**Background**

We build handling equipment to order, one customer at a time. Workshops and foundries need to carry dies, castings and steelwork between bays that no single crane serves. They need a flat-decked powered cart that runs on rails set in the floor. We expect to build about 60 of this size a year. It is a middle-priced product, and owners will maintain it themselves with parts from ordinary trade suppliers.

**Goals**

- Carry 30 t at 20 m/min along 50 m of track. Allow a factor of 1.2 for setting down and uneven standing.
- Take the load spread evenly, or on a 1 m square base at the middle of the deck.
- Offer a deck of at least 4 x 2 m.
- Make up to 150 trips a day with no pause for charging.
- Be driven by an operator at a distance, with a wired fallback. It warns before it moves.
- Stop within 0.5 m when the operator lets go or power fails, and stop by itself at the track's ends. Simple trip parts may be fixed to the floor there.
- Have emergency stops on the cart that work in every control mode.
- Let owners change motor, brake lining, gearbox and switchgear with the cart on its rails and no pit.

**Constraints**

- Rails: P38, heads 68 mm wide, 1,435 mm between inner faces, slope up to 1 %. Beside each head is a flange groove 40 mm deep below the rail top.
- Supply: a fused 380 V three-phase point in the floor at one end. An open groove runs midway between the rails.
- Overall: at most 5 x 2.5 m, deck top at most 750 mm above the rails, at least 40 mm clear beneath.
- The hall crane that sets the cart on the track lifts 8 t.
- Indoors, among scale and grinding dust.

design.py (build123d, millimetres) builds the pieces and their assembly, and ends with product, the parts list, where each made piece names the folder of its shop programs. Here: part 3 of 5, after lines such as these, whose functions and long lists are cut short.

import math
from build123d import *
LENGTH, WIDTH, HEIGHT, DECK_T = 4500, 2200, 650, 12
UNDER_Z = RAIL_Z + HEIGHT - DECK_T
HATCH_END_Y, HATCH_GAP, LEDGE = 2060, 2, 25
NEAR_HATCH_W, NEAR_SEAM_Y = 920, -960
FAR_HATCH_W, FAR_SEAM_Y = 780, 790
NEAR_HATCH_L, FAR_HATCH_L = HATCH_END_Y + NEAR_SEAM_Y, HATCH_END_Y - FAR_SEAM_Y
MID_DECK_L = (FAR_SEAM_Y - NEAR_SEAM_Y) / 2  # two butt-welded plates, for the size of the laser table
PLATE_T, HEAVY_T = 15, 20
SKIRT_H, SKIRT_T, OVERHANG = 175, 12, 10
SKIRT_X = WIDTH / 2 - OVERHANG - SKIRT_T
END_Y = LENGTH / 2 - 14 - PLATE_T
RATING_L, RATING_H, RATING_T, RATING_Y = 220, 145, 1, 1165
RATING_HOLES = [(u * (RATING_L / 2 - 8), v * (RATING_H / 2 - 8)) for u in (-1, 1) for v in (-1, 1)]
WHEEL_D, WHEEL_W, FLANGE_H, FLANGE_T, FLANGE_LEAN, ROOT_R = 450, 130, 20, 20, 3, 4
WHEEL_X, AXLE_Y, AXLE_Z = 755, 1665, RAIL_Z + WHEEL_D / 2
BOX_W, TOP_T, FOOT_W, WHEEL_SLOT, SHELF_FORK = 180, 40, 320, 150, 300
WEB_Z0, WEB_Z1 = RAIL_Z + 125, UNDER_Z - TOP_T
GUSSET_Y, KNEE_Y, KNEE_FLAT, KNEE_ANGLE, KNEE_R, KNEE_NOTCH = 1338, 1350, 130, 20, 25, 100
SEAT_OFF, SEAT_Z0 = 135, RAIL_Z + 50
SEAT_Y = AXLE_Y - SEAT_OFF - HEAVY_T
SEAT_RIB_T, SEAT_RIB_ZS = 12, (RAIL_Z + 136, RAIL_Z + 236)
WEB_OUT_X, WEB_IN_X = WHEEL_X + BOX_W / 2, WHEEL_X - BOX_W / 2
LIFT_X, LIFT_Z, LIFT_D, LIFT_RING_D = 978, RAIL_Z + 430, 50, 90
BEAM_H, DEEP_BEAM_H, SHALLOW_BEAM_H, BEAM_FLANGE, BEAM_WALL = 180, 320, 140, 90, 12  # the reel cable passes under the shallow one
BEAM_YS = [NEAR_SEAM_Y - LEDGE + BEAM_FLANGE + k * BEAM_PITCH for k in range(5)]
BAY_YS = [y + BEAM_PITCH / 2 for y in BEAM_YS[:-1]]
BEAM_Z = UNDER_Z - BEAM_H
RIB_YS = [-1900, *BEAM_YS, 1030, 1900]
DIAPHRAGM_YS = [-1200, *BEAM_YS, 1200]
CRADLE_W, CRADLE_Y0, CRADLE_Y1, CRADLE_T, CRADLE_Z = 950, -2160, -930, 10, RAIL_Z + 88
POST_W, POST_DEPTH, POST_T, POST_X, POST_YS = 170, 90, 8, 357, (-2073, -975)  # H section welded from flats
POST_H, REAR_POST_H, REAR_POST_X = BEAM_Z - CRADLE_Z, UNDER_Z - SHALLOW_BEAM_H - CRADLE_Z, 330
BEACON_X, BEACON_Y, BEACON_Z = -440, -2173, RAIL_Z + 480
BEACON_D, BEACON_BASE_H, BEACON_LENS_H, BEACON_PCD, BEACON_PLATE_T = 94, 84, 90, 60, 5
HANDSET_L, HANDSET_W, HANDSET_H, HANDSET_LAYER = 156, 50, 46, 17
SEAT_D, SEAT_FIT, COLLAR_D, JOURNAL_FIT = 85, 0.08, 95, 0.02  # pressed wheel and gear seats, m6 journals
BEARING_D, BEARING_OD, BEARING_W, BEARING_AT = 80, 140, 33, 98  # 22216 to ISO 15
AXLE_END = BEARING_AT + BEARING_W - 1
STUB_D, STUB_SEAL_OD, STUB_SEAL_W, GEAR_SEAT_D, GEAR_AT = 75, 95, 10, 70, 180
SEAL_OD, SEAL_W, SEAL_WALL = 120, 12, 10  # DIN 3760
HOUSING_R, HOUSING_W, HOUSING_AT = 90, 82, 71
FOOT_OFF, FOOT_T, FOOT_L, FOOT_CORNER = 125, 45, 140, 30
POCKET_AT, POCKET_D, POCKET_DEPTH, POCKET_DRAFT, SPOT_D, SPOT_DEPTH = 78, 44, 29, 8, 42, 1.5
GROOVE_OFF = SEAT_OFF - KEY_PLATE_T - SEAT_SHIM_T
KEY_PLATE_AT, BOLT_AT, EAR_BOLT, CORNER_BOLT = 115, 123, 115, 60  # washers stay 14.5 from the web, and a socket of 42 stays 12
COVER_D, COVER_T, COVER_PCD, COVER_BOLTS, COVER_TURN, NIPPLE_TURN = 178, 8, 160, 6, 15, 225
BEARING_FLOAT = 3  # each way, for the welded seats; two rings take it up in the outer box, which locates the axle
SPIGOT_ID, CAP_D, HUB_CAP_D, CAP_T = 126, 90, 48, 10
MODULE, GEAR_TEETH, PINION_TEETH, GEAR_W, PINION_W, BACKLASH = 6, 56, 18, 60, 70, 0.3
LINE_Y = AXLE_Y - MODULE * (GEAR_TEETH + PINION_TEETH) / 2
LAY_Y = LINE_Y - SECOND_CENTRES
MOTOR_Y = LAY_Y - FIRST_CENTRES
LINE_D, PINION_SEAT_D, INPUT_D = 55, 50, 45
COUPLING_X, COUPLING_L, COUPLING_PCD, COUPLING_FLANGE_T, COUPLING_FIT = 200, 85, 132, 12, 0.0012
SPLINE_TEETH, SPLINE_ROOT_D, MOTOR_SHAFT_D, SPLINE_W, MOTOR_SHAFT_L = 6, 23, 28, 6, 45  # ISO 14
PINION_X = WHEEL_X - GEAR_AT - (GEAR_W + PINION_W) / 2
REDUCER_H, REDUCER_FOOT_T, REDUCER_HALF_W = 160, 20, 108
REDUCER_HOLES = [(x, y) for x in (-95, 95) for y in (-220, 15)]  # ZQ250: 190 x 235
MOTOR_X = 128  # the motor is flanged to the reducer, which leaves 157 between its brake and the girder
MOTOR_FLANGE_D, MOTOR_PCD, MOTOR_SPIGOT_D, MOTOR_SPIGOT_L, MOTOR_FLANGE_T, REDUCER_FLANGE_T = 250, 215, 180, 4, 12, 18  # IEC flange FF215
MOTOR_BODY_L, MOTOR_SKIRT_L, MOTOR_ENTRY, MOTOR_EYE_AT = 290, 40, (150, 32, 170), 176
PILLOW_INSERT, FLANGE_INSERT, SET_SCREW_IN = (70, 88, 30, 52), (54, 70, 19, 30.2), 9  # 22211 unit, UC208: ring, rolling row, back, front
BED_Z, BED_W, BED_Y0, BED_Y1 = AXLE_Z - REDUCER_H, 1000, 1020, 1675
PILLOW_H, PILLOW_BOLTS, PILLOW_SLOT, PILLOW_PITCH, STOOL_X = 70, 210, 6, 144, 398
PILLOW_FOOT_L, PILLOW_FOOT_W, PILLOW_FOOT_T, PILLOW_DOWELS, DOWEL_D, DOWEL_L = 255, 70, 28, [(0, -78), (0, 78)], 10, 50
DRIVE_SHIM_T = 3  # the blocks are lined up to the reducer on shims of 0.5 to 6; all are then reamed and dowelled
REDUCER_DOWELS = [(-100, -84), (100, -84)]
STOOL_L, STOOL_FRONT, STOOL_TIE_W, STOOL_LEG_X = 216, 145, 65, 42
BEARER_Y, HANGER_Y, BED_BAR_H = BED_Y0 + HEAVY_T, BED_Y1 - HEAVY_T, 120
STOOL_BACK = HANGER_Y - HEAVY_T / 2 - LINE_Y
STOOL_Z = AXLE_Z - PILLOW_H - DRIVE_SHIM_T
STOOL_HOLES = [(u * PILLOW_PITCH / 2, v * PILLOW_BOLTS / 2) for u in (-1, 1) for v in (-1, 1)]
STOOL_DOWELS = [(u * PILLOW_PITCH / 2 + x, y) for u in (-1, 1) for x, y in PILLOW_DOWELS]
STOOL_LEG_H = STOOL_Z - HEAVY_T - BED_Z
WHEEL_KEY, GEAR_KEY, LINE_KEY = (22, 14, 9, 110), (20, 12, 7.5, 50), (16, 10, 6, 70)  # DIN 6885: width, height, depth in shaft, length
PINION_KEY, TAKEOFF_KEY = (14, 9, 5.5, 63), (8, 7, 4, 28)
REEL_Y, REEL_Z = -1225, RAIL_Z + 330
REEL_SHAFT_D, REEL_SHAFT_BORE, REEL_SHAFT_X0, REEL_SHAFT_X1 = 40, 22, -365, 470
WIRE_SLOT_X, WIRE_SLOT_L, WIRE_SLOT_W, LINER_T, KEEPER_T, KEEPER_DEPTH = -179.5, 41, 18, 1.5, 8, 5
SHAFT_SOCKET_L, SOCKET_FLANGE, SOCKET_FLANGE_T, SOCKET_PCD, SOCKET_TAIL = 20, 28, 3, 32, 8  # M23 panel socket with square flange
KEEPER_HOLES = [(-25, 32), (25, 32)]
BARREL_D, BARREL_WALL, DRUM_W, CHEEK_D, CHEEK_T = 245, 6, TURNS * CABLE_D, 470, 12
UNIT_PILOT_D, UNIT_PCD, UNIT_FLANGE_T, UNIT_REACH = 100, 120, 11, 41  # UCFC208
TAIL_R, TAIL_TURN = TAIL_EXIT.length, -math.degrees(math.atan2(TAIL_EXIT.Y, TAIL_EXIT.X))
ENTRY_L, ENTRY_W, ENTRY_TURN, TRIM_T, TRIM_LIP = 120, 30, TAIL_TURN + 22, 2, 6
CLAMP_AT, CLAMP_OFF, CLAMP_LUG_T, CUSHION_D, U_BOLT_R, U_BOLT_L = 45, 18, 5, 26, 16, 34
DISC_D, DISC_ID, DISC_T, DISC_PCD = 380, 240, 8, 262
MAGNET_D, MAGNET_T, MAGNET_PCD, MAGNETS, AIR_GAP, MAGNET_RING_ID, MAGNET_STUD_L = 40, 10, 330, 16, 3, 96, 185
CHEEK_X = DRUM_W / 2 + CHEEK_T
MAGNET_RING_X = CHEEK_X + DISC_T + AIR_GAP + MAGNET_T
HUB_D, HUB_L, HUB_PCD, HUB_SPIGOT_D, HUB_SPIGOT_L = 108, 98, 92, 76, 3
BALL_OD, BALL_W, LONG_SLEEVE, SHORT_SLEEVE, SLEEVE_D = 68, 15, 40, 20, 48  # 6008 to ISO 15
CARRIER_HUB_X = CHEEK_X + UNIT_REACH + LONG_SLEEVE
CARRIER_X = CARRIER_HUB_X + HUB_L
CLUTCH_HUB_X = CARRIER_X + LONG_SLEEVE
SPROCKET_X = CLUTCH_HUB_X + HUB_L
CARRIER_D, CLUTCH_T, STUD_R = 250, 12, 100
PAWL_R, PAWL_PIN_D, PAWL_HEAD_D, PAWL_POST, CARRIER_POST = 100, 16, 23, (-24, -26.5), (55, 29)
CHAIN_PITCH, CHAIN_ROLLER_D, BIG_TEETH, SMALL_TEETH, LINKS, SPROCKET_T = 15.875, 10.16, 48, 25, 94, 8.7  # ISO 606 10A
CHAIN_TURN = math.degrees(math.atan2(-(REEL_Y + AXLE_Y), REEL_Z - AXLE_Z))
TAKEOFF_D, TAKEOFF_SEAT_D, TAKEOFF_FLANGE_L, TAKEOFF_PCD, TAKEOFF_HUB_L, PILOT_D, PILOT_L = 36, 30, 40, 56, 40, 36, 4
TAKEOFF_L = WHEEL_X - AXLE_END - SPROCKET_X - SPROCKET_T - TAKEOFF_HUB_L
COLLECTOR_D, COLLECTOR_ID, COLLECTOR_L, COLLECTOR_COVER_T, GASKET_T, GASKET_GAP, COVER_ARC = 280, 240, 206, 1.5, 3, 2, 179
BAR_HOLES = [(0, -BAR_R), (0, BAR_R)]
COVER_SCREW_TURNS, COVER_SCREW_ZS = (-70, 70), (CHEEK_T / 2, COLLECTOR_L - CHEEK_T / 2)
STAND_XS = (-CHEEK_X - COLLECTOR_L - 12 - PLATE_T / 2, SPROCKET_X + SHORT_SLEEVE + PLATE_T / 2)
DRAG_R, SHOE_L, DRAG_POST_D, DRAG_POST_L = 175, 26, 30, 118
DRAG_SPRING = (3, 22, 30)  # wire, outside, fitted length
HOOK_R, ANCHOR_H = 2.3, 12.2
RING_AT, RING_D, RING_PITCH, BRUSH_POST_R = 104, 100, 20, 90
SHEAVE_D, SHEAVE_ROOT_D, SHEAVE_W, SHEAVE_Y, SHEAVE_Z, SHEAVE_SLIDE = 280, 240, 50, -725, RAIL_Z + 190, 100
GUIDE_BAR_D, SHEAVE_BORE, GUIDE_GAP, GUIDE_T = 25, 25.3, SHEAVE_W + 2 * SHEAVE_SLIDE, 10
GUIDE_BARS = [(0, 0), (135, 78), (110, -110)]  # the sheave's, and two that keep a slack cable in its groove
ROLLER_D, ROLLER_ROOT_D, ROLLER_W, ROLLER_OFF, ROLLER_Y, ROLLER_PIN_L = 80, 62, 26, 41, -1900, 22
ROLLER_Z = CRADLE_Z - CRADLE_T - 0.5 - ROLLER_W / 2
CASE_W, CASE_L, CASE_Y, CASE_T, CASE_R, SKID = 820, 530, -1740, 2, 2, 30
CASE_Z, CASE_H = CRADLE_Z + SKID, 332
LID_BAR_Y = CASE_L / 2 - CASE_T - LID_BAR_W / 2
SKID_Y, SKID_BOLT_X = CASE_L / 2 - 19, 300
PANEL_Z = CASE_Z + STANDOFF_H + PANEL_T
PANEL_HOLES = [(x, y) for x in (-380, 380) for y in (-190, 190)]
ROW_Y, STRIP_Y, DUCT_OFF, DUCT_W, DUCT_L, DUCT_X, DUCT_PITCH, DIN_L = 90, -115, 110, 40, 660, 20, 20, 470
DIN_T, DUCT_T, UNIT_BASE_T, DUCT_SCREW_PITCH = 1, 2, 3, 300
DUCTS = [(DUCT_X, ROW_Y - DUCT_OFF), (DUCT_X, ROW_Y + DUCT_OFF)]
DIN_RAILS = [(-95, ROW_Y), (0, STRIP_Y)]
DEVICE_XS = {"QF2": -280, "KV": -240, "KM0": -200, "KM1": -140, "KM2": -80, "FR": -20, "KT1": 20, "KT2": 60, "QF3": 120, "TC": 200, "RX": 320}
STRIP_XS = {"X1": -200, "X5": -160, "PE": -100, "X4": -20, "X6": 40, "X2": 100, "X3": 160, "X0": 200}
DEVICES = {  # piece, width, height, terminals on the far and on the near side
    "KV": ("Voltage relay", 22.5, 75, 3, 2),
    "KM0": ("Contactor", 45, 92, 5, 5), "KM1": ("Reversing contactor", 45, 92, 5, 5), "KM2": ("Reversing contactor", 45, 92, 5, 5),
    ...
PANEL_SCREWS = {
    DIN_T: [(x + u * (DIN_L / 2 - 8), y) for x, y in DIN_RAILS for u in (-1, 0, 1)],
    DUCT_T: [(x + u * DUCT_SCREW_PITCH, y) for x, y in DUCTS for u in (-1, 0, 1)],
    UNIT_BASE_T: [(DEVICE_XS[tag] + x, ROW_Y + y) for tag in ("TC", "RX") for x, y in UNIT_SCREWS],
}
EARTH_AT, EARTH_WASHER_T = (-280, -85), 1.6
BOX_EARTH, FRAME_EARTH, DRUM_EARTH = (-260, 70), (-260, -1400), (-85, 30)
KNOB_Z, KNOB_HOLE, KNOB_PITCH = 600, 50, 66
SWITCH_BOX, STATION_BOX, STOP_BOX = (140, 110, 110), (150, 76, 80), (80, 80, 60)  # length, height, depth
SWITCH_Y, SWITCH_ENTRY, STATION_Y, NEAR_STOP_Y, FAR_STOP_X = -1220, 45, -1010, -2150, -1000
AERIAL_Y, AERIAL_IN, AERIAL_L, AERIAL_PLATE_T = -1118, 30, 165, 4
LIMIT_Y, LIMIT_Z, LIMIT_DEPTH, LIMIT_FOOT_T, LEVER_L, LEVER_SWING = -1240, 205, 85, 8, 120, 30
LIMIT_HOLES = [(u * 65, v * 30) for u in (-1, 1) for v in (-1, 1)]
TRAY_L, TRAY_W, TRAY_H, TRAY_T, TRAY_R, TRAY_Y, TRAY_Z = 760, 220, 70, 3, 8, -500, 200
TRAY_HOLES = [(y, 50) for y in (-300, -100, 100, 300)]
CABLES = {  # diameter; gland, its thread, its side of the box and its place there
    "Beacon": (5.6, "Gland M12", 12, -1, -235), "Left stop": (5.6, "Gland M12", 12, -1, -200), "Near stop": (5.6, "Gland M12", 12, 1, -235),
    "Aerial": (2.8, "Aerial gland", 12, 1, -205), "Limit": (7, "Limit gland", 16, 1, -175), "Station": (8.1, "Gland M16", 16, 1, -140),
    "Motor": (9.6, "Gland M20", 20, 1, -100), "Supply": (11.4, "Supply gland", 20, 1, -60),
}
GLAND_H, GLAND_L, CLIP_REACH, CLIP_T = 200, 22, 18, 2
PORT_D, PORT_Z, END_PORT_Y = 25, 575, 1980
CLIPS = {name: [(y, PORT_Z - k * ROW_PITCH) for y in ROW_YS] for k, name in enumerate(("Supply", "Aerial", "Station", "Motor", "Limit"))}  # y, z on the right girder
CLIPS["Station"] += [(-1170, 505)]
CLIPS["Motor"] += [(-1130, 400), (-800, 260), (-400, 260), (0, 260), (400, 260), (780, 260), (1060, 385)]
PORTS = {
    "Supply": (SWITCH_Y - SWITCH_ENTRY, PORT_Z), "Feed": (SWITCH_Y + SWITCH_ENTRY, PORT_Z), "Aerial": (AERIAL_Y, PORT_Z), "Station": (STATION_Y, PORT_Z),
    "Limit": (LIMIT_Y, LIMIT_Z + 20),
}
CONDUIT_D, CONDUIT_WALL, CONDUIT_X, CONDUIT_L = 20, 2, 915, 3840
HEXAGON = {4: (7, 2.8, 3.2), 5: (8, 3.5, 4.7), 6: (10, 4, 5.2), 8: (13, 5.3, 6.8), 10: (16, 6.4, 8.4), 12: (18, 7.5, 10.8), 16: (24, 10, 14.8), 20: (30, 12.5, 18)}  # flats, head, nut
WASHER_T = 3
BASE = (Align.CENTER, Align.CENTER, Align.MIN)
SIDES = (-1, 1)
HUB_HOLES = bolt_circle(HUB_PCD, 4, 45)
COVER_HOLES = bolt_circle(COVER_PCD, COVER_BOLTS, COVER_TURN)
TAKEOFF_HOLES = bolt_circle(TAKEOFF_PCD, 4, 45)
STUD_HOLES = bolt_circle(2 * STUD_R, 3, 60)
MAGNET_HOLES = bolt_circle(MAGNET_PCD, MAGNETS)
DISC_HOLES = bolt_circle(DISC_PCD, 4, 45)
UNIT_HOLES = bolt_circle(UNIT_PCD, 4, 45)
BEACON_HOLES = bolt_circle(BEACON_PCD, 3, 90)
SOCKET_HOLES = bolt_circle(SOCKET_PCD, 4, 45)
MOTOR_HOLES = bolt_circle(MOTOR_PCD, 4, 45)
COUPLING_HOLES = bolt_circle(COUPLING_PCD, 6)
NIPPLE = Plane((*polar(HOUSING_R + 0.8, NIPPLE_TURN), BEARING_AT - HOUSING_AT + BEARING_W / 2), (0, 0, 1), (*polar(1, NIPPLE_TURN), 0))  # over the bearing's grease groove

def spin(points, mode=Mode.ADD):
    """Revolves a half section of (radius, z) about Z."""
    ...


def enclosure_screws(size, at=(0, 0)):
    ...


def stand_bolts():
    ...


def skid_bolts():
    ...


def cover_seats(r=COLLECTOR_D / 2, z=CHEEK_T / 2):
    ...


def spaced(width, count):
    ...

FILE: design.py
# Beacon and radio handset


def make_beacon_base():
    r = BEACON_D / 2
    with BuildPart() as base:
        spin([(0, 0), (r, 0), (r, -BEACON_BASE_H, 2), (0, -BEACON_BASE_H)])
        with PolarLocations(BEACON_PCD / 2, 3, 90):
            Cylinder(2.5, 14, align=BASE)
        with Locations(*[Rot(0, 0, -35) * Pos(r, 0, -46 - 6 * k) for k in range(4)]):  # the buzzer's slots
            Box(8, 16, 3, mode=Mode.SUBTRACT)
    return base.part


def make_beacon_lens():
    r, depth = BEACON_D / 2 - 1, BEACON_LENS_H
    ribs = [p for k in range(5) for p in ((r - 1.5, -16 - 8 * k), (r - 0.5, -20 - 8 * k))]
    with BuildPart() as lens:
        spin([(r, 0), (r, -12), *ribs, (r - 1.5, -56), (r - 3, -depth, 28), (0, -depth), (0, 3 - depth), (r - 6, 3 - depth, 25), (r - 4, 0)])
    return lens.part


def handset_slab(z, height, grow=0):
    with BuildSketch(Plane.XY.offset(z)) as plan:
        RectangleRounded(HANDSET_L + grow, HANDSET_W + grow, 9)
    extrude(plan.sketch, height)


def make_handset_back():
    with BuildPart() as back:
        handset_slab(0, HANDSET_LAYER)
        fillet(back.edges().group_by(Axis.Z)[0], 5)
    return back.part


def make_handset_bumper():
    with BuildPart() as bumper:
        handset_slab(HANDSET_LAYER, HANDSET_H - 2 * HANDSET_LAYER, 2)
        with Locations(Plane.YZ.offset(HANDSET_L / 2).location * Pos(0, HANDSET_H / 2)):  # key switch
            Cylinder(6, 10, align=BASE)
    return bumper.part


def make_handset_front():
    with BuildPart() as front:
        handset_slab(HANDSET_H - HANDSET_LAYER, HANDSET_LAYER)
        fillet(front.edges().group_by(Axis.Z)[-1], 4)
        with Locations(*[(x, side * 11, HANDSET_H) for x in spaced(120, 3) for side in SIDES]):
            Cylinder(8, 3, align=BASE)
    return front.part


# Where each copy stands, what it is joined to, and when it goes in

PLACES, BODIES, JOINS, JOINTS = {}, {"frame": []}, [], []
UP, DOWN, FLIP = (0, 0, 1), (0, 0, -1), Rot(180, 0, 0)
THROUGH_HATCH = (0, 0, 650)
CORNERS = [(side, end) for side in SIDES for end in SIDES]
HAND = {-1: "left", 1: "right"}
AERIAL = Pos(SKIRT_X - AERIAL_IN, AERIAL_Y, UNDER_Z - SKIRT_H) * FLIP


def on_x(x, y, z, way=1, turn=0):
    """A frame whose Z runs across the cart and whose X points up."""
    return Plane((x, y, z), UP, (way, 0, 0)).location * Rot(0, 0, turn)


def on_y(x, y, z, way=1):
    return Plane((x, y, z), UP, (0, way, 0)).location


def across(x, y, z, side=1):
    """An upright plate across the cart."""
    return Plane((x, y, z), (side, 0, 0), (0, -side, 0)).location


def along(x, y, z, end=1):
    return Plane((x, y, z), (0, end, 0), (end, 0, 0)).location


def on_seat(at, way, normal):
    """A key plate or its shim, with the holes toward the given side of the cart."""
    return Plane(at, Vector(way, 0, 0).cross(Vector(normal)), normal).location


def radial(frame, r, z):
    return frame * Plane((r, 0, z), (0, 0, 1), (1, 0, 0)).location


def pattern(frame, points, z=0, turn=Location()):
    return [frame * Pos(x, y, z) * turn for x, y in points]


def place(piece, spots, body="frame"):
    """Adds copies of a piece to a body, and gives their names."""
    names = []
    for spot in spots if isinstance(spots, list) else [spots]:
        PLACES.setdefault(piece, []).append(spot)
        names.append(f"{piece}-{len(PLACES[piece])}")
    BODIES.setdefault(body, []).extend(names)
    return names


def copies(piece, shape):
    return [spot * shape for spot in PLACES[piece]]


def point(frame, x=0, y=0, z=0):
    return [round(v, 4) for v in (frame * Pos(x, y, z)).position]


def axis_of(name, sign=1):
    piece, number = name.rsplit("-", 1)
    return tuple(round(sign * v, 4) for v in PLACES[piece][int(number) - 1].z_axis.direction)


def join(firsts, seconds, how="weld"):
    JOINS.extend([a, b, how] for a in firsts for b in seconds)
    return firsts


def hinge(body, frame, on="frame", **more):
    JOINTS.append({"name": body, "type": "hinge", "on": on, "moves": body, "at": point(frame), "axis": [1, 0, 0], **more})


def put(names, travel, way=1, then=()):
    """Steps that bring copies in from a direction, or along their own Z (way 1 or -1); then: the further moves to the open."""
    ways = {}
    for name in names:
        ways.setdefault(way if isinstance(way, tuple) else axis_of(name, way), []).append(name)
    if then:
        return [step for direction, group in ways.items() for step in carry(group, [travel * v for v in direction], *then)]
    return [{"put": group, "from": list(direction), "travel": travel} for direction, group in ways.items()]


def carry(names, *path):
    return [{"put": names, "path": [list(move) for move in path]}]


def aside(name, steps, *path):
    return [{"group": name, "steps": steps}, *carry(["@" + name], *path)]


def keyed(key, frame, d, z, body):
    return put(place("Key {0}x{1}x{3}".format(*key), radial(frame, d / 2 - key[2], z), body), 30)


def earthed(spots, body="frame", travel=30):
    """Earth bolts on bare spots of metal."""
    return put(place("Earth washer", spots, body), travel) + put(place("Earth bolt", [at * Pos(0, 0, EARTH_WASHER_T) for at in spots], body), travel)

def girder(side):
    """Gives the steps, and the members that others are welded to."""
    x, middle = side * WHEEL_X, (WEB_Z0 + WEB_Z1) / 2
    top = place("Top flange", on_y(x, 0, UNDER_Z - TOP_T / 2))
    bottom = place("Bottom flange", on_y(x, 0, WEB_Z0 - PLATE_T / 2))
    knees = {end: join(place("Flange knee", Pos(x, end * KNEE_Y, WEB_Z0) * Rot(0, 0, 90 * end)), bottom) for end in SIDES}
    diaphragms = join(place("Diaphragm", [Pos(x, y, middle) for y in DIAPHRAGM_YS]), top + bottom)
    steps = [{"put": top}, *put(diaphragms, 50, DOWN), *put(bottom, 50, DOWN), *put(knees[-1] + knees[1], 50, DOWN)]
    webs, shelves = {}, {}
    for face in SIDES:
        way = side * face
        piece = {(1, -1): "Clip web", (1, 1): "Station web"}.get((side, face), "Girder web")
        webs[face, 0] = join(place(piece, along(x + way * (BOX_W - HEAVY_T) / 2, 0, AXLE_Z)), top + bottom + knees[-1] + knees[1])
        steps += put(webs[face, 0], 100, (way, 0, 0))
        for end in SIDES:
            piece = "Clip end web" if (side, face, end) == (1, -1, -1) else "End web"
            webs[face, end] = join(place(piece, along(x + way * (BOX_W - PLATE_T) / 2, end * AXLE_Y, AXLE_Z, end)), top + knees[end] + webs[face, 0])
            steps += put(webs[face, end], 100, (way, 0, 0))
    join(diaphragms, webs[-1, 0])
    for end in SIDES:
        shelves[end] = join(place("Wheel shelf", Pos(x, end * AXLE_Y, AXLE_Z + SEAT_OFF) * Rot(0, 0, 90 * end)), webs[-1, end] + webs[1, end])
        gusset = join(place("Gusset", across(side * WEB_OUT_X, end * GUSSET_Y, UNDER_Z, side)), webs[1, 0] + webs[1, end] + knees[end])
        ring = join(place("Lifting ring", across(side * LIFT_X, end * (GUSSET_Y + PLATE_T), LIFT_Z)), gusset)
        steps += put(shelves[end], 400, DOWN) + put(gusset, 100, (side, 0, 0)) + put(ring, 200, (side, 0, 0))
        for face in SIDES:
            way = side * face
            seat = join(place("Seat plate", across(x + way * BOLT_AT, end * (SEAT_Y + HEAVY_T / 2), AXLE_Z, way)), webs[face, end] + shelves[end])
            webs["seat", face, end] = seat
            heights = [z + SEAT_RIB_T / 2 for z in SEAT_RIB_ZS]
            if face > 0:
                ribs = join(place("Outer seat rib", [on_y(x + way * (FOOT_W + BOX_W) / 4, end * (SEAT_Y + GUSSET_Y + PLATE_T / 2) / 2, z) for z in heights]), gusset)
            else:
                ribs = place("Inner seat rib", [Plane((side * WEB_IN_X, end * SEAT_Y, z), (0, -end, 0), (0, 0, end * way)).location for z in heights])
            steps += put(seat, 100, (way, 0, 0)) + put(join(ribs, seat + webs[face, end]), 260, (way, 0, 0))
        webs["gusset", end] = gusset
    return steps, top, webs | {"bottom": bottom, "far knee": knees[1]}, shelves


def drive_bed(webs):
    """Gives the steps, and the hanger that the long beams are welded to."""
    bed = place("Drive bed", Pos(0, LINE_Y, BED_Z))
    hanger = join(place("Bed hanger", across(0, HANGER_Y, BED_Z)), bed)
    bearer = join(place("Bed bearer", across(0, BEARER_Y, BED_Z)), bed + [name for side in SIDES for name in webs[side][-1, 0] + webs[side]["bottom"]])
    steps = [{"put": bed}, *put(hanger + bearer, 120, UP)]
    for side in SIDES:
        web = webs[side][-1, 0]
        bracket = join(place("Stool bracket", across(0, LINE_Y - STOOL_FRONT - HEAVY_T / 2, BED_Z, side)), bed + web + webs[side]["far knee"])
        spots = [along(side * STOOL_X + way * STOOL_LEG_X, LINE_Y + (STOOL_BACK - STOOL_FRONT) / 2, BED_Z + STOOL_LEG_H / 2) for way in SIDES]
        legs = join(place("Stool leg", spots), bed + bracket + hanger)
        top = join(place("Stool top", Pos(side * STOOL_X, LINE_Y, STOOL_Z - HEAVY_T / 2) * Rot(0, 90 - 90 * side, 0)), legs + bracket + hanger + web + webs[side][-1, 1])
        steps += put(bracket, 120, UP) + put(legs, 420, UP) + put(top, 420, UP)
    return aside("drive bed", steps, THROUGH_HATCH), hanger


def frame_weldment():
    """MIG welded. No mill here takes the whole frame, so the key plates go on last, from one jig, and the seats are drilled through them"""
    (left_steps, left_top, *left), (right_steps, right_top, *right) = girder(-1), girder(1)
    webs, shelves = {-1: left[0], 1: right[0]}, {-1: left[1], 1: right[1]}
    inner = {end: webs[-1][-1, end] + webs[1][-1, end] for end in (-1, 0, 1)}
    steps, beams = left_steps, []
    for k, y in enumerate(BEAM_YS):
        piece, height = ("Deep cross channel", DEEP_BEAM_H) if k else ("Shallow cross channel", SHALLOW_BEAM_H)
        pair = join(place(piece, [on_x(0, y + way * BEAM_FLANGE, UNDER_Z - height / 2, way) for way in SIDES]), inner[0])
        steps += aside(f"cross beam {k + 1}", [{"put": join(pair[:1], pair[1:])}, *put(pair[1:], 30, (0, 1, 0))], (0, 0, 400))
        beams.append(pair)
    ends = {end: join(place("Cross channel", on_x(0, end * (HATCH_END_Y - LEDGE), BEAM_Z + BEAM_H / 2, -end)), inner[end]) for end in SIDES}
    bed_steps, hanger = drive_bed(webs)
    steps += put(ends[-1] + ends[1], 250, UP) + bed_steps + aside("right girder", right_steps, (200, 0, 0))

    def long_beams(piece, width, y):
        return place(piece, [on_y(side * (width / 2 - LEDGE), y, BEAM_Z + BEAM_H / 2, side) for side in SIDES])

    near = join(long_beams("Near long beam", NEAR_HATCH_W, NEAR_SEAM_Y - NEAR_HATCH_L / 2), ends[-1] + beams[0][:1])
    far = join(long_beams("Far long beam", FAR_HATCH_W, FAR_SEAM_Y + FAR_HATCH_L / 2), ends[1] + beams[-1][1:] + hanger)
    grid, bays = near + far, []
    for y, before, after in zip(BAY_YS, beams, beams[1:]):
        ribs = join(long_beams("Bay long beam", FAR_HATCH_W, y) + place("Centre rib", on_y(0, y, BEAM_Z + BEAM_H / 2)), before[1:] + after[:1])
        grid += ribs
        bays.append(before[1:] + ribs + after[:1])
    steps += put(grid, 250, UP)
    plates, ribs, skirts = {}, {-1: [], 1: []}, []
    for side in SIDES:
        for y in RIB_YS:
            stretch = (y > GUSSET_Y) - (y < -GUSSET_Y)
            ribs[side] += join(place("Outrigger rib", across(side * WEB_OUT_X, y, UNDER_Z, side)), webs[side][1, stretch] + shelves[side].get(stretch, []))
        steps += put(ribs[side], 300, UP)
    steps += put(join(place("Conduit", on_y(-CONDUIT_X, 0, PORT_Z)), [ribs[-1][0], ribs[-1][-1]]), LENGTH)
    for end, piece in zip(SIDES, ("End plate", "Far end plate")):
        plates[end] = join(place(piece, across(0, end * (END_Y + PLATE_T / 2), UNDER_Z)), inner[end] + webs[-1][1, end] + webs[1][1, end])
        steps += put(plates[end], 50, (0, end, 0))
    for side in SIDES:
        skirt = place(f"{HAND[side].title()} skirt", on_y(side * (SKIRT_X + SKIRT_T / 2), 0, UNDER_Z - SKIRT_H / 2))
        skirts += join(skirt, ribs[side] + plates[-1] + plates[1] + webs[side]["gusset", -1] + webs[side]["gusset", 1])
        steps += put(skirt, 50, (side, 0, 0))

    floor = place("Cradle floor", Pos(0, (CRADLE_Y0 + CRADLE_Y1) / 2, CRADLE_Z))
    cradle = [{"put": floor}, *put(join(place("Roller pad", Pos(0, ROLLER_Y, CRADLE_Z)), floor), 30)]
    for y, (piece, x, height, beam) in zip(POST_YS, (("Post", POST_X, POST_H, ends[-1]), ("Rear post", REAR_POST_X, REAR_POST_H, beams[0][:1]))):
        for side in SIDES:
            post = Pos(side * x, y, CRADLE_Z + height / 2)
            web = join(place(f"{piece} web", post), floor + beam)
            flanges = join(place(f"{piece} flange", pattern(post, [(way * (POST_W - POST_T) / 2, 0) for way in SIDES])), floor + beam + web)
            cradle += put(web, 400, UP) + put(flanges, 400, UP)
    steps += aside("cradle", cradle, (0, 0, -500))
    steps += put(join(place("Guide cheek", [along(way * (GUIDE_GAP + GUIDE_T) / 2, SHEAVE_Y, SHEAVE_Z) for way in SIDES]), beams[1][:1]), 500, DOWN)
    steps += carry(join(place("Aerial bracket", AERIAL * FLIP), skirts[1:]), (0, 0, 200))
    steps += carry(join(place("Beacon bracket", Pos(BEACON_X, BEACON_Y, BEACON_Z)), plates[-1]), (0, 0, 200))

    rim = left_top + right_top + skirts
    decks = join(place("Near deck", Pos(0, (NEAR_SEAM_Y - LENGTH / 2) / 2, UNDER_Z) * Rot(0, 0, 180)), rim + plates[-1] + ends[-1] + near + beams[0][:1])
    for k, under in enumerate((bays[0] + bays[1], bays[2] + bays[3])):
        decks += join(place("Middle deck", Pos(0, NEAR_SEAM_Y + (k + 0.5) * MID_DECK_L, UNDER_Z)), rim + under + decks[-1:])
    decks += join(place("Far deck", Pos(0, (FAR_SEAM_Y + LENGTH / 2) / 2, UNDER_Z)), rim + plates[1] + ends[1] + far + beams[-1][1:] + decks[-1:])
    keys, shift = [], (EAR_BOLT - CORNER_BOLT) / 2
    for side, end in CORNERS:
        for face in SIDES:
            x, way = side * (WHEEL_X + face * KEY_PLATE_AT), side * face
            keys += join(place("Key plate", on_seat((x, end * (AXLE_Y - SEAT_OFF), AXLE_Z - shift), way, (0, end, 0))), webs[side]["seat", face, end])
            keys += join(place("Key plate", on_seat((x, end * (AXLE_Y + shift), AXLE_Z + SEAT_OFF), way, DOWN)), shelves[side][end])
    return steps + [step for deck in decks for step in put([deck], 50, UP)] + put(keys, 400, DOWN)


def capped(frame, body):
    return put(place("Shaft cap", frame, body), 40) + put(place("Bolt M16x35", frame * Pos(0, 0, CAP_T), body), 60)


def chain_takeoff(face, body):
    hub = face * Pos(0, 0, TAKEOFF_L)
    end = hub * Pos(0, 0, TAKEOFF_HUB_L)
    return [
        *put(place("Take-off shaft", face, body), 260, then=[THROUGH_HATCH]),
        *put(place("Cap screw M8x55", pattern(face, TAKEOFF_HOLES, TAKEOFF_FLANGE_L), body), 220),
        *keyed(TAKEOFF_KEY, hub, TAKEOFF_SEAT_D, TAKEOFF_HUB_L / 2, body),
        *put(place("Take-off hub", hub, body), 60),
        *put(place("Hub cap", end * Pos(0, 0, HUB_SPIGOT_L), body), 20),
        *put(place("Bolt M12x35", end * Pos(0, 0, HUB_SPIGOT_L + CAP_T), body), 50),
        *put(place("Take-off sprocket", end, body), 40),
        *put(place("Bolt M6x20", pattern(end, HUB_HOLES, SPROCKET_T), body), 40),
    ]


def wheel_unit(side, end):
    driven, takeoff = end > 0, (side, end) == (1, -1)
    body = f"{HAND[side]} {'driven' if driven else 'idle'} wheel"
    hub = on_x(side * WHEEL_X, end * AXLE_Y, AXLE_Z, side, (CHAIN_TURN + 180) * takeoff)
    hinge(body, hub)
    axle = place("Driven axle" if driven else "Idle axle", hub, body)
    steps = [{"put": axle}, *keyed(WHEEL_KEY, hub, SEAT_D, 0, body), *put(join(place("Wheel", hub, body), axle, "press"), 220)]
    steps += put(place("Wheel spacer", hub * Pos(0, 0, WHEEL_W / 2), body), 90)
    shims, fixing = [], []
    for face in SIDES:
        way = side * face
        centre = Plane(hub.position, (0, -end, 0) if way == -end else UP, (way, 0, 0)).location
        box, lid = centre * Pos(0, 0, HOUSING_AT), centre * Pos(0, 0, HOUSING_AT + HOUSING_W)
        housing = place("Bearing box", box)
        steps += put(housing, 200) + put(join(place("Axle seal", box * Pos(0, 0, SEAL_WALL + SEAL_W) * FLIP), housing, "press"), 200, -1)
        seat = centre * Pos(0, 0, BEARING_AT)
        if face > 0:
            steps += put(place("Locating ring", seat * Pos(0, 0, -BEARING_FLOAT)), 100)
        steps += put(join(place("Roller bearing inner", seat, body), axle, "press") + place("Roller bearing outer", seat), 170)
        if face > 0:
            steps += put(place("Locating ring", seat * Pos(0, 0, BEARING_W)), 100) + capped(seat * Pos(0, 0, BEARING_W), body)
        through = face < 0 and (driven or takeoff)
        cap = place("Seal cover" if through else "Blind cover", lid)
        steps += put(cap, 130) + put(place("Bolt M8x20", pattern(lid, COVER_HOLES, COVER_T)), 120)
        steps += put(place("Grease nipple", box * NIPPLE.location), 200)
        if through:
            steps += put(join(place("Stub seal", lid * Pos(0, 0, COVER_T - STUB_SEAL_W)), cap, "press"), 110)
        for out, ear in (((0, -end, 0), DOWN), (UP, (0, end, 0))):
            foot = Plane(point(centre, z=BOLT_AT), ear, out).location
            front, back = FOOT_OFF - FOOT_T + SPOT_DEPTH, SEAT_OFF + HEAVY_T
            shims += place("Seat shim", on_seat(point(foot, (EAR_BOLT - CORNER_BOLT) / 2, 0, GROOVE_OFF), way, out) * Pos(0, KEY_PLATE_AT - BOLT_AT))
            free = [(way * 155, 0, 0), (0, 14, -60), (way * 300, 0, 0), THROUGH_HATCH] if driven and face < 0 and out == UP else [(way * 90, 0, 0)]
            fixing += put(place("Washer M20", pattern(foot, [(-CORNER_BOLT, 0)], back)), 45, then=free)
            fixing += put(place("Washer M20", pattern(foot, [(EAR_BOLT, 0)], front, FLIP)), 200)
            fixing += put(place("Bolt M20x110" if out == UP else "Bolt M20x80", pattern(foot, [(EAR_BOLT, 0)], front - WASHER_T, FLIP)), 115)
            if out == UP:
                fixing += put(place("Washer M20", pattern(foot, [(EAR_BOLT, 0)], back)), 45, then=free)
                fixing += put(place("Lock nut M20", pattern(foot, [(EAR_BOLT, 0)], back + WASHER_T)), 105, then=free)
            fixing += put(place("Bolt M20x70", pattern(foot, [(-CORNER_BOLT, 0)], back + WASHER_T)), 105, then=free)
    if driven:
        stub = hub * FLIP * Pos(0, 0, GEAR_AT)
        steps += keyed(GEAR_KEY, stub, GEAR_SEAT_D, GEAR_W / 2, body) + put(join(place("Axle gear", stub, body), axle, "press"), 80) + capped(stub * Pos(0, 0, GEAR_W), body)
    if takeoff:
        fixing += chain_takeoff(hub * FLIP * Pos(0, 0, AXLE_END), body)
    return aside(body + " unit", steps + put(shims, 200), (0, end * 70, 0), (0, 0, -500)) + fixing


def line_shaft_half(side):
    """Gives the steps that bolt it down, and those that dowel it once it is lined up."""
    body, face = "line shaft", on_x(side * COUPLING_X, LINE_Y, AXLE_Z, side)
    shaft, seat = place("Pinion shaft", face, body), face * Pos(0, 0, PINION_X - COUPLING_X)
    steps, stool, out = [{"put": shaft}], Pos(side * STOOL_X, LINE_Y, STOOL_Z), [(-side * 250, 0, 0), THROUGH_HATCH]
    for way in SIDES:
        at = face * Pos(0, 0, STOOL_X - COUPLING_X + way * PILLOW_PITCH / 2) * Rot(90 + 90 * way, 0, 0)
        steps += put(place("Pillow block", at) + place("Pillow insert", at, body), 300, (side, 0, 0))
        steps += put(place("Set screw M8x8", radial(at, LINE_D / 2 + 8, PILLOW_INSERT[3] - SET_SCREW_IN), body), 60)
    steps += keyed(LINE_KEY, face, LINE_D, COUPLING_L / 2, body) + put(join(place("Line coupling", face, body), shaft, "press"), 100, -1)
    steps += keyed(PINION_KEY, seat, PINION_SEAT_D, PINION_W / 2, body) + put(join(place("Pinion", seat, body), shaft, "press"), 90) + capped(seat * Pos(0, 0, PINION_W), body)
    foot = DRIVE_SHIM_T + PILLOW_FOOT_T
    return [
        *put(place("Block shim", pattern(stool, [(way * PILLOW_PITCH / 2, 0) for way in SIDES])), 5, then=out),
        *aside(f"{HAND[side]} pinion shaft", steps, (-side * 72, 0, 0), (0, -2, 2), (-side * 208, 0, 0), THROUGH_HATCH),
        *put(place("Washer M16", pattern(stool, STOOL_HOLES, foot)), 10, then=out),
        *put(place("Bolt M16x55", pattern(stool, STOOL_HOLES, foot + WASHER_T)), 75, then=out),
    ], put(join(place("Dowel 10x50", pattern(stool, STOOL_DOWELS, foot - DOWEL_L)), [f"Stool top-{(side + 3) // 2}"], "press"), 175, then=[(-side * 150, 0, 0), THROUGH_HATCH])


def brake_motor(face):
    """It goes in last and comes out alone: four bolts, out of spigot and spline, over the bearer and up through the hatch."""
    unit = place("Motor stator", face) + place("Motor rotor", face, "motor") + place("Brake hood", face * Pos(0, 0, MOTOR_BODY_L + MOTOR_SKIRT_L))
    steps = carry(unit, (MOTOR_SHAFT_L + 5, 0, 0), (0, 0, 100), (0, -245, 0), (-210, 0, 0), THROUGH_HATCH)
    for at in pattern(face, MOTOR_HOLES, MOTOR_FLANGE_T):
        steps += put(place("Bolt M12x30", at), 32, then=[(0, math.copysign(50, at.position.Y - MOTOR_Y), 0), THROUGH_HATCH])
    return steps


def travel_drive():
    line, lay, fast = (on_x(0, y, AXLE_Z) for y in (LINE_Y, LAY_Y, MOTOR_Y))
    for body, frame in (("line shaft", line), ("layshaft", lay), ("motor", fast)):
        hinge(body, frame)
    (left, left_dowels), (right, right_dowels) = line_shaft_half(-1), line_shaft_half(1)
    body, faces = "line shaft", [on_x(side * COUPLING_X, LINE_Y, AXLE_Z, -side) for side in SIDES]
    slow = place("Reducer output", line, body)
    unit = [{"put": place("Reducer case", Pos(0, LINE_Y, AXLE_Z)) + slow + place("Reducer layshaft", lay, "layshaft") + place("Reducer input", fast, "motor")}]
    for face in faces:
        unit += keyed(LINE_KEY, face, LINE_D, COUPLING_L / 2, body) + put(join(place("Line coupling", face, body), slow, "press"), 100, -1)
    steps = left + right + aside("reducer", unit, THROUGH_HATCH)
    for x, y in REDUCER_HOLES:
        clear = (math.copysign(5, x), 100, 0) if y > 0 else (0, -130, 0)
        steps += put(place("Bolt M16x35", Pos(x, LINE_Y + y, BED_Z + REDUCER_FOOT_T)), 37, then=[clear, THROUGH_HATCH])
    for face in faces:
        for at in pattern(face, COUPLING_HOLES):
            out = [(0, math.copysign(88, at.position.Y - LINE_Y - 0.1) - at.position.Y + LINE_Y, min(at.position.Z - AXLE_Z, 0) / 5), THROUGH_HATCH]
            steps += put(place("Bolt M8x35", at * Pos(0, 0, COUPLING_FLANGE_T), body), 37, then=out)
            steps += put(place("Lock nut M8", at * FLIP * Pos(0, 0, COUPLING_FLANGE_T), body), 13, then=out)
    dowels = join(place("Dowel 10x35", pattern(Pos(0, LINE_Y, BED_Z - PLATE_T), REDUCER_DOWELS)), ["Drive bed-1"], "press")
    return steps + left_dowels + right_dowels + carry(dowels, THROUGH_HATCH) + brake_motor(fast * Pos(0, 0, MOTOR_X))


def reel_at(x, way=1, turn=0):
    return on_x(x, REEL_Y, REEL_Z, way, turn)


def drum_bearing(face):
    at = face * Pos(0, 0, UNIT_REACH - FLANGE_INSERT[3]) * Rot(0, 0, 180)
    return put(place("Flange unit", at, "reel") + place("Flange insert", at), 220) + put(place("Bolt M12x25", pattern(face, UNIT_HOLES, UNIT_FLANGE_T), "reel"), 220)


def collector_at(z=0, turn=0):
    return reel_at(-CHEEK_X - z, -1, turn)


def reel_drum():
    body, middle, right, left = "reel", reel_at(0), reel_at(CHEEK_X), collector_at()
    hinge(body, middle, holds_by=["Drag shoe-1", "Collector cheek-1"])
    barrel, clamp = place("Drum barrel", reel_at(0, 1, ENTRY_TURN), body), left * Plane((TAIL_R, 0, CLAMP_AT), (1, 0, 0), (0, -1, 0)).location
    cheeks = join(place("Collector cheek", reel_at(-DRUM_W / 2, -1), body) + place("Drive cheek", reel_at(DRUM_W / 2), body), barrel)
    rim = join(place("Collector rim", left, body), cheeks[:1])
    return [
        {"put": barrel},
        *put(cheeks, 30),
        *put(rim + join(place("Magnet shroud", right, body), cheeks[1:]), 30),
        *put(join(place("Collector bar", pattern(left, BAR_HOLES, COLLECTOR_L - CHEEK_T), body), rim), 30),
        *put(join(place("Clamp lug", clamp * Pos(0, 0, CLAMP_OFF), body), cheeks[:1]), 210, (-1, 0, 0)),
        {"put": place("Edge trim", reel_at(0, 1, ENTRY_TURN), body), "in_place": "wound"},
        *put(place("Induction disc", right, body), 60),
        *put(place("Bolt M6x16", pattern(right, DISC_HOLES, DISC_T), body), 60),
        *drum_bearing(right),
        *drum_bearing(left),
        *earthed(pattern(left, [DRUM_EARTH]), body, 220),
        *put(place("Gland M25", left * Pos(TAIL_R, 0, 0), body), 220),
        {"put": place("Reel cable", middle, body), "in_place": "wound"},
        *put(place("Cable cushion", clamp, body), 180, (-1, 0, 0)),
        *put(place("U-bolt M6", clamp, body), 250, -1),
        *put(place("Lock nut M6", pattern(clamp, [(way * U_BOLT_R, 0) for way in SIDES], CLAMP_OFF + CLAMP_LUG_T), body), 250),
        *put(place("Reel shaft", middle), 860, -1),
        *put(place("Set screw M8x8", [radial(face * Rot(0, 0, 180), REEL_SHAFT_D / 2 + 8, UNIT_REACH - SET_SCREW_IN) for face in (right, left)]), 220),
        *put(place("Long sleeve", right * Pos(0, 0, UNIT_REACH)), 330),
    ]


def collector():
    """With a half cover off, brushes, rings and the cable's terminals lie open under the hatch."""
    body, end, rings = "reel", collector_at(COLLECTOR_L), collector_at(RING_AT)
    steps = carry(join(place("Slot grommet", reel_at(WIRE_SLOT_X)), ["Reel shaft-1"], "press"), (0, 0, 25), (-250, 0, 0))
    steps += put(place("Slip rings", rings) + place("Brush gear", rings, body), 180)
    steps += put(place("Set screw M8x8", radial(collector_at(RING_AT, 180), REEL_SHAFT_D / 2 + 8, -SET_SCREW_IN)), 220)
    steps += put(place("Collector end", end * Pos(0, 0, -CHEEK_T), body), 70)
    steps += put(place("Bolt M10x30", pattern(end, [*BAR_HOLES, (0, BRUSH_POST_R)]), body), 80)
    return steps + put(join(place("V-ring", end), ["Reel shaft-1"], "press"), 60)


def collector_covers():
    steps, outside = [], COLLECTOR_D / 2 + GASKET_GAP + COLLECTOR_COVER_T
    for name, turn, rise in (("upper", 0, 250), ("lower", 180, -250)):
        shell = place("Collector cover", collector_at(0, turn), "reel")
        gasket = join(place("Cover gasket", collector_at(0, turn), "reel"), shell, "glue")
        steps += aside(f"{name} collector cover", [{"put": shell}, *carry(gasket, (0, 0, -rise))], (0, 0, rise))
    return steps + put(place("Bolt M6x12", [collector_at() * seat.location for z in COVER_SCREW_ZS for seat in cover_seats(outside, z)], "reel"), 110)


def running_hub(at, body):
    """A hub with two ball bearings and the sleeve between them."""
    hinge(body, at, **({"holds_by": "load"} if body == "magnets" else {}))  # the load is the magnets' drag on the drum
    hub = place("Reel hub", at, body)
    first, second = (join(place("Ball bearing outer", seat, body), hub, "press") + place("Ball bearing inner", seat) for seat in (at, at * Pos(0, 0, HUB_L - BALL_W)))
    return [{"put": hub}, *put(first, 30, -1), *put(place("Hub sleeve", at * Pos(0, 0, BALL_W)), 100), *put(second, 30)]


def pawl_spring_ends():
    plane = reel_at(CARRIER_X + LONG_SLEEVE / 2, 1, CHAIN_TURN)
    return point(plane, *CARRIER_POST), point(plane, PAWL_R + PAWL_POST[0], PAWL_POST[1])


def magnet_coupling():
    body = "magnets"
    ring, carrier = reel_at(MAGNET_RING_X, 1, CHAIN_TURN), reel_at(CARRIER_X, 1, CHAIN_TURN)
    pin = carrier * Pos(PAWL_R, 0, CLUTCH_T)
    pawl = carrier * Pos(PAWL_R, 0, LONG_SLEEVE - CLUTCH_T)
    anchor, post = map(Vector, pawl_spring_ends())
    pull = (post - anchor).normalized()
    posted = [
        {"put": place("Pawl", pawl, "pawl")},
        *put(place("Screw M4x30", pattern(pawl, [PAWL_POST], -ANCHOR_H, FLIP), "pawl"), 40),
        *put(place("Lock nut M4", pattern(pawl, [PAWL_POST], CLUTCH_T), "pawl"), 20),
    ]
    steps = [
        *running_hub(reel_at(CARRIER_HUB_X, 1, CHAIN_TURN), body),
        *put(place("Magnet carrier", carrier, body), 30),
        *put(place("Bolt M6x20", pattern(carrier, HUB_HOLES, CLUTCH_T), body), 30),
        *put(place("Screw M4x30", pattern(carrier, [CARRIER_POST], CLUTCH_T + ANCHOR_H), body), 40),
        *put(place("Lock nut M4", pattern(carrier, [CARRIER_POST], 0, FLIP), body), 120),
        *put(place("Pawl sleeve", pin, body), 30),
        *aside("pawl", posted, (40, 0, 0)),
        *put(place("Pawl pin", pin, body), 60),
        *put(place("Lock nut M10", pattern(carrier, [(PAWL_R, 0)], 0, FLIP), body), 120),
        *put(place("Pawl spring", Plane(anchor + pull * HOOK_R, z_dir=pull).location, body), 40, (0, round(pull.Z, 4), round(-pull.Y, 4)), then=[(60, 0, 0)]),
        *put(place("Stud M12x185", pattern(ring, STUD_HOLES, MAGNET_STUD_L), body), 220),
        *put(place("Nut M12", pattern(carrier, STUD_HOLES, CLUTCH_T) + pattern(carrier, STUD_HOLES, 0, FLIP), body), 180),
        *put(place("Nut M12", pattern(ring, STUD_HOLES, CLUTCH_T), body), 40, -1),
        *put(place("Magnet ring", ring, body), 30, -1),
        *put(place("North magnet", pattern(ring, MAGNET_HOLES[::2], 0, FLIP), body) + place("South magnet", pattern(ring, MAGNET_HOLES[1::2], 0, FLIP), body), 30),
        *put(place("Sunk screw M6x20", pattern(ring, MAGNET_HOLES, -MAGNET_T, FLIP), body), 30),
    ]
    hinge("pawl", pawl, body, range=[0, 14])
    return aside("magnet coupling", steps, (360, 0, 0)) + put(place("Long sleeve", carrier), 200)


def clutch_sprocket():
    body, hub = "clutch sprocket", reel_at(CLUTCH_HUB_X, 1, CHAIN_TURN)
    steps = running_hub(hub, body) + put(place("Ratchet wheel", hub * Pos(0, 0, -CLUTCH_T), body), 20, -1) + put(place("Clutch sprocket", hub * Pos(0, 0, HUB_L), body), 20)
    steps += put(place("Bolt M6x20", pattern(hub, HUB_HOLES, -CLUTCH_T, FLIP), body) + place("Bolt M6x16", pattern(hub, HUB_HOLES, HUB_L + SPROCKET_T), body), 30)
    return aside("clutch sprocket", steps, (170, 0, 0)) + put(place("Short sleeve", reel_at(SPROCKET_X)), 60)


def cable_reel():
    steps = reel_drum() + collector() + magnet_coupling() + clutch_sprocket()
    drag = on_x(-CHEEK_X, REEL_Y, REEL_Z - DRAG_R, -1)
    post = on_x(STAND_XS[0] + PLATE_T / 2 + DRAG_POST_L, REEL_Y, REEL_Z - DRAG_R)
    for side, x in zip((1, -1), STAND_XS[::-1]):
        foot = place("Stand foot", Pos(x, REEL_Y, CRADLE_Z) * Rot(0, 0, 90 - 90 * side))
        stand = join(place("Reel stand", along(x, REEL_Y, REEL_Z)), foot)
        unit = [{"put": foot}, *put(stand, 30, UP)]
        if side < 0:
            socket = reel_at(REEL_SHAFT_X1)
            steps += put(place("Shaft socket", socket), 60) + put(place("Cap screw M3x8", pattern(socket, SOCKET_HOLES, SOCKET_FLANGE_T)), 40) + collector_covers()
            unit += put(join(place("Drag post", post), stand), 30)
            unit += put(place("Stud M12x110", post * Pos(0, 0, 86)), 40) + put(place("Nut M12", post), 100)
            for stacked in (HEXAGON[12][2], 0):  # the lock nut, then the nut that sets the drag
                unit += put(place("Nut M12", drag * Pos(0, 0, SHOE_L + DRAG_SPRING[2] + WASHER_T + stacked)), 80, -1)
            unit += put(place("Wide washer M12", drag * Pos(0, 0, SHOE_L + DRAG_SPRING[2])), 70, -1)
            unit += put(place("Drag spring", drag * Pos(0, 0, SHOE_L)), 60, -1) + put(place("Drag shoe", drag), 40, -1)
        steps += aside(f"{HAND[side]} reel stand", unit, (side * 270, 0, 0))
    keeper = along(STAND_XS[0] - PLATE_T / 2, REEL_Y, REEL_Z, -1)
    steps += put(join(place("Shaft plug", reel_at(REEL_SHAFT_X0, -1)), ["Reel shaft-1"], "press"), 60)
    steps += put(place("Keeper plate", keeper), 220, UP) + put(place("Bolt M8x20", pattern(keeper, KEEPER_HOLES, KEEPER_T)), 50)
    steps = aside("cable reel", steps, (0, 0, 5), (-61, 0, 0), THROUGH_HATCH)
    feet = Pos(0, 0, CRADLE_Z + PLATE_T)
    steps += carry(place("Washer M10", pattern(feet, stand_bolts())), THROUGH_HATCH) + carry(place("Bolt M10x30", pattern(feet, stand_bolts(), 2)), THROUGH_HATCH)
    steps.append({"put": place("Chain", on_x(SPROCKET_X + SPROCKET_T / 2, -AXLE_Y, AXLE_Z, 1, CHAIN_TURN)), "in_place": "wound"})  # laid on open and closed by its connecting link
    return steps


def cable_guide():
    at = on_x(0, SHEAVE_Y, SHEAVE_Z)
    hinge("guide sheave", at, type="turn-slide", range=[-SHEAVE_SLIDE, SHEAVE_SLIDE])
    bars = place("Guide bar", [on_x(0, SHEAVE_Y + u, SHEAVE_Z + v) for u, v in GUIDE_BARS])
    steps = aside("sheave", [{"put": bars[:1]}, *put(place("Guide sheave", at, "guide sheave"), 170)], (0, 0, -400))
    steps += [step for bar in bars[1:] for step in carry([bar], (0, 40, 0), (0, 0, -400))]
    steps += put(place("Bolt M12x35", [on_x(way * (GUIDE_GAP / 2 + GUIDE_T), SHEAVE_Y + u, SHEAVE_Z + v, way) for way in SIDES for u, v in GUIDE_BARS]), 40, then=[(0, 0, -400)])
    for side in SIDES:
        body, roller = f"{HAND[side]} guide roller", Pos(side * ROLLER_OFF, ROLLER_Y, ROLLER_Z)
        hinge(body, roller, axis=list(UP))
        pin = place("Roller pin", Pos(side * ROLLER_OFF, ROLLER_Y, CRADLE_Z - CRADLE_T) * FLIP)
        steps += aside(body + " unit", [{"put": pin}, *put(place("Guide roller", roller, body), 60)], (0, 0, -150))
    return steps

CASE = Pos(0, CASE_Y, CASE_Z)
PANEL = Pos(0, CASE_Y, PANEL_Z)
GLANDS = {name: on_x(side * CASE_W / 2, CASE_Y + y, CASE_Z + GLAND_H, side) for name, (*_, side, y) in CABLES.items()}
BOX_STUD = on_y(BOX_EARTH[0], CASE_Y + CASE_L / 2, CASE_Z + BOX_EARTH[1])
SWITCH, STATION = along(SKIRT_X, SWITCH_Y, KNOB_Z), along(SKIRT_X, STATION_Y, KNOB_Z)
STOPS = {"Near stop": along(SKIRT_X, NEAR_STOP_Y, KNOB_Z), "Left stop": along(-SKIRT_X, NEAR_STOP_Y, KNOB_Z, -1), "Far stop": across(FAR_STOP_X, END_Y, KNOB_Z, -1)}
LIMIT = along(WEB_OUT_X, LIMIT_Y, LIMIT_Z)
TRAY = Pos(WEB_OUT_X + TRAY_W / 2, TRAY_Y, TRAY_Z)
DEVICE_COPIES, GLAND_COPIES = {}, {}


def device_at(tag):
    return PANEL * (Pos(STRIP_XS[tag], STRIP_Y) if tag in STRIP_XS else Pos(DEVICE_XS[tag], ROW_Y))


def control_box():
    shell = place("Box shell", CASE)
    walls = [place(f"Box {HAND[side]} side", along(side * (CASE_W - CASE_T) / 2, CASE_Y, CASE_Z)) for side in SIDES]
    steps = [{"put": shell}]
    for side, wall in zip(SIDES, walls):
        steps += put(join(wall, shell), 30, (side, 0, 0))
    steps += put(join(place("Lid bar", pattern(CASE, [(0, way * LID_BAR_Y) for way in SIDES], CASE_H)), shell), 20)
    steps += put(join(place("Standoff M6x16", pattern(CASE, PANEL_HOLES)), shell, "press"), 30, -1)
    for name, at in GLANDS.items():
        _, piece, thread, *_ = CABLES[name]
        (GLAND_COPIES[name],) = gland = place(piece, at)
        steps += put(gland, 30) + put(place(f"Gland nut M{thread}", at * FLIP * Pos(0, 0, CASE_T)), 20)
    inside = BOX_STUD * FLIP * Pos(0, 0, CASE_T)
    steps += put(place("Earth washer", inside), 30) + put(place("Earth stud", inside * Pos(0, 0, EARTH_WASHER_T)), 30)
    steps += put(place("Earth washer", BOX_STUD), 30) + put(place("Earth nut", BOX_STUD * Pos(0, 0, EARTH_WASHER_T)), 30)
    steps = put(place("Box skid", pattern(CASE, [(0, way * SKID_Y) for way in SIDES], -SKID)), 600) + aside("control box", steps, THROUGH_HATCH)
    steps += put(place("Bolt M10x45", pattern(CASE, skid_bolts(), CASE_T)), 60) + carry(place("Mounting panel", PANEL), THROUGH_HATCH)
    steps += put(place("Bolt M6x12", pattern(PANEL, PANEL_HOLES)), 30)
    rails = place("DIN rail", pattern(PANEL, DIN_RAILS))
    steps += put(rails + place("Wire duct", pattern(PANEL, DUCTS)), 550)
    for tag, (piece, *_) in DEVICES.items():
        (DEVICE_COPIES[tag],) = device = place(piece, device_at(tag))
        if tag not in ("TC", "RX"):
            join(device, [rails[tag in STRIP_XS]], "snap")
    screws = {t: place("Screw M5x8", pattern(PANEL, points, t)) for t, points in PANEL_SCREWS.items()}
    steps += put(screws[DIN_T] + screws[DUCT_T], 30) + put(list(DEVICE_COPIES.values()), 550) + put(screws[UNIT_BASE_T], 30)
    return steps + earthed([Pos(*FRAME_EARTH, CRADLE_Z)], travel=600) + earthed(pattern(PANEL, [EARTH_AT]))


def behind_plate(piece, size, face, t, knobs, out=((0, 0, -600),)):
    """A switch box goes in from under the deck, knobs first through the plate, and is screwed from outside."""
    unit = place(piece, face) + [name for knob, x in knobs for name in place(knob, face * Pos(x, 0, 0))]
    return put(unit, 36, -1, then=out) + put(place(f"Bolt M6x{20 if t < PLATE_T else 25}", pattern(face, enclosure_screws(size), t)), 50)


def cable_ways():
    steps = []
    for name, spots in CLIPS.items():
        clips = [on_x(WEB_IN_X, y, z + CLIP_REACH, -1) for y, z in spots]
        for piece, off in ((f"{name} cable clip", 0), ("Bolt M6x12", CLIP_T)):
            for at in clips:
                steps += put(place(piece, at * Pos(0, 0, off)), 105, then=[(0, -80, 0)] * (at.position.Y < -SEAT_Y) + [(0, 0, -650)])
    ports = [("Clip web-1", WEB_IN_X, y, z, -1) for y, z in PORTS.values()] + [("Station web-1", WEB_OUT_X, y, z, 1) for y, z in PORTS.values() if z == PORT_Z]
    ports += [(web, x, -END_PORT_Y, PORT_Z, way) for web, x, way in (("End web-1", -WEB_IN_X, 1), ("End web-3", -WEB_OUT_X, -1), ("Clip end web-1", WEB_IN_X, -1), ("End web-6", WEB_OUT_X, 1))]
    for web, *at in ports:
        steps += put(join(place("Port bush", on_x(*at)), [web], "press"), 40)
    return steps + put(join(place("Conduit gland", [on_y(-CONDUIT_X, end * CONDUIT_L / 2, PORT_Z, end) for end in SIDES]), ["Conduit-1"], "press"), 30)


def outfit():
    beacon, wall = Pos(BEACON_X, BEACON_Y, BEACON_Z), along(WEB_OUT_X, TRAY_Y, TRAY_Z)
    steps = put(place("Beacon base", beacon) + place("Beacon lens", beacon * Pos(0, 0, -BEACON_BASE_H)), 200, -1)
    steps += put(place("Lock nut M5", pattern(beacon, BEACON_HOLES, BEACON_PLATE_T)), 20, then=[(200, 0, 0), (0, 0, -100), (0, -200, 0)]) + cable_ways()
    steps += put(place("Aerial", AERIAL), 500) + put(place("Gland nut M12", AERIAL * FLIP * Pos(0, 0, AERIAL_PLATE_T)), 15, then=[(-60, 0, 0), (0, 0, -550)])
    steps += behind_plate("Main breaker", SWITCH_BOX, SWITCH, SKIRT_T, [("Breaker handle", 0)], [(0, 0, -200), (300, 0, 0)])
    steps += behind_plate("Operator station", STATION_BOX, STATION, SKIRT_T, [("Stop button", -KNOB_PITCH / 2), ("Selector", KNOB_PITCH / 2)])
    steps += behind_plate("Stop box", STOP_BOX, STOPS["Near stop"], SKIRT_T, [("Corner stop button", 0)])
    steps += behind_plate("Stop box", STOP_BOX, STOPS["Far stop"], PLATE_T, [("Corner stop button", 0)])
    steps += behind_plate("Left stop box", STOP_BOX, STOPS["Left stop"], SKIRT_T, [("Left stop button", 0)])
    lever = LIMIT * Pos(0, 0, LIMIT_DEPTH)
    hinge("limit lever", lever, range=[-LEVER_SWING, LEVER_SWING])
    steps += put(place("Limit switch", LIMIT) + place("Limit lever", lever, "limit lever"), 300) + put(place("Bolt M6x20", pattern(LIMIT, LIMIT_HOLES, LIMIT_FOOT_T)), 300)
    steps += put(place("Pendant tray", TRAY), 300, (1, 0, 0)) + put(place("Bolt M6x12", pattern(wall, TRAY_HOLES, TRAY_T)), 30, then=[(0, 0, TRAY_H), (300, 0, 0)])
    steps += carry(join(place("Pendant", TRAY * Pos(0, 0, TRAY_T)), ["Pendant tray-1"], "rests"), (0, 0, TRAY_H + 10), (300, 0, 0))
    plate = along(-SKIRT_X - SKIRT_T, RATING_Y, UNDER_Z - SKIRT_H / 2, -1)
    return steps + put(place("Rating plate", plate), 30) + put(place("Screw M4x8", pattern(plate, RATING_HOLES, RATING_T)), 30)
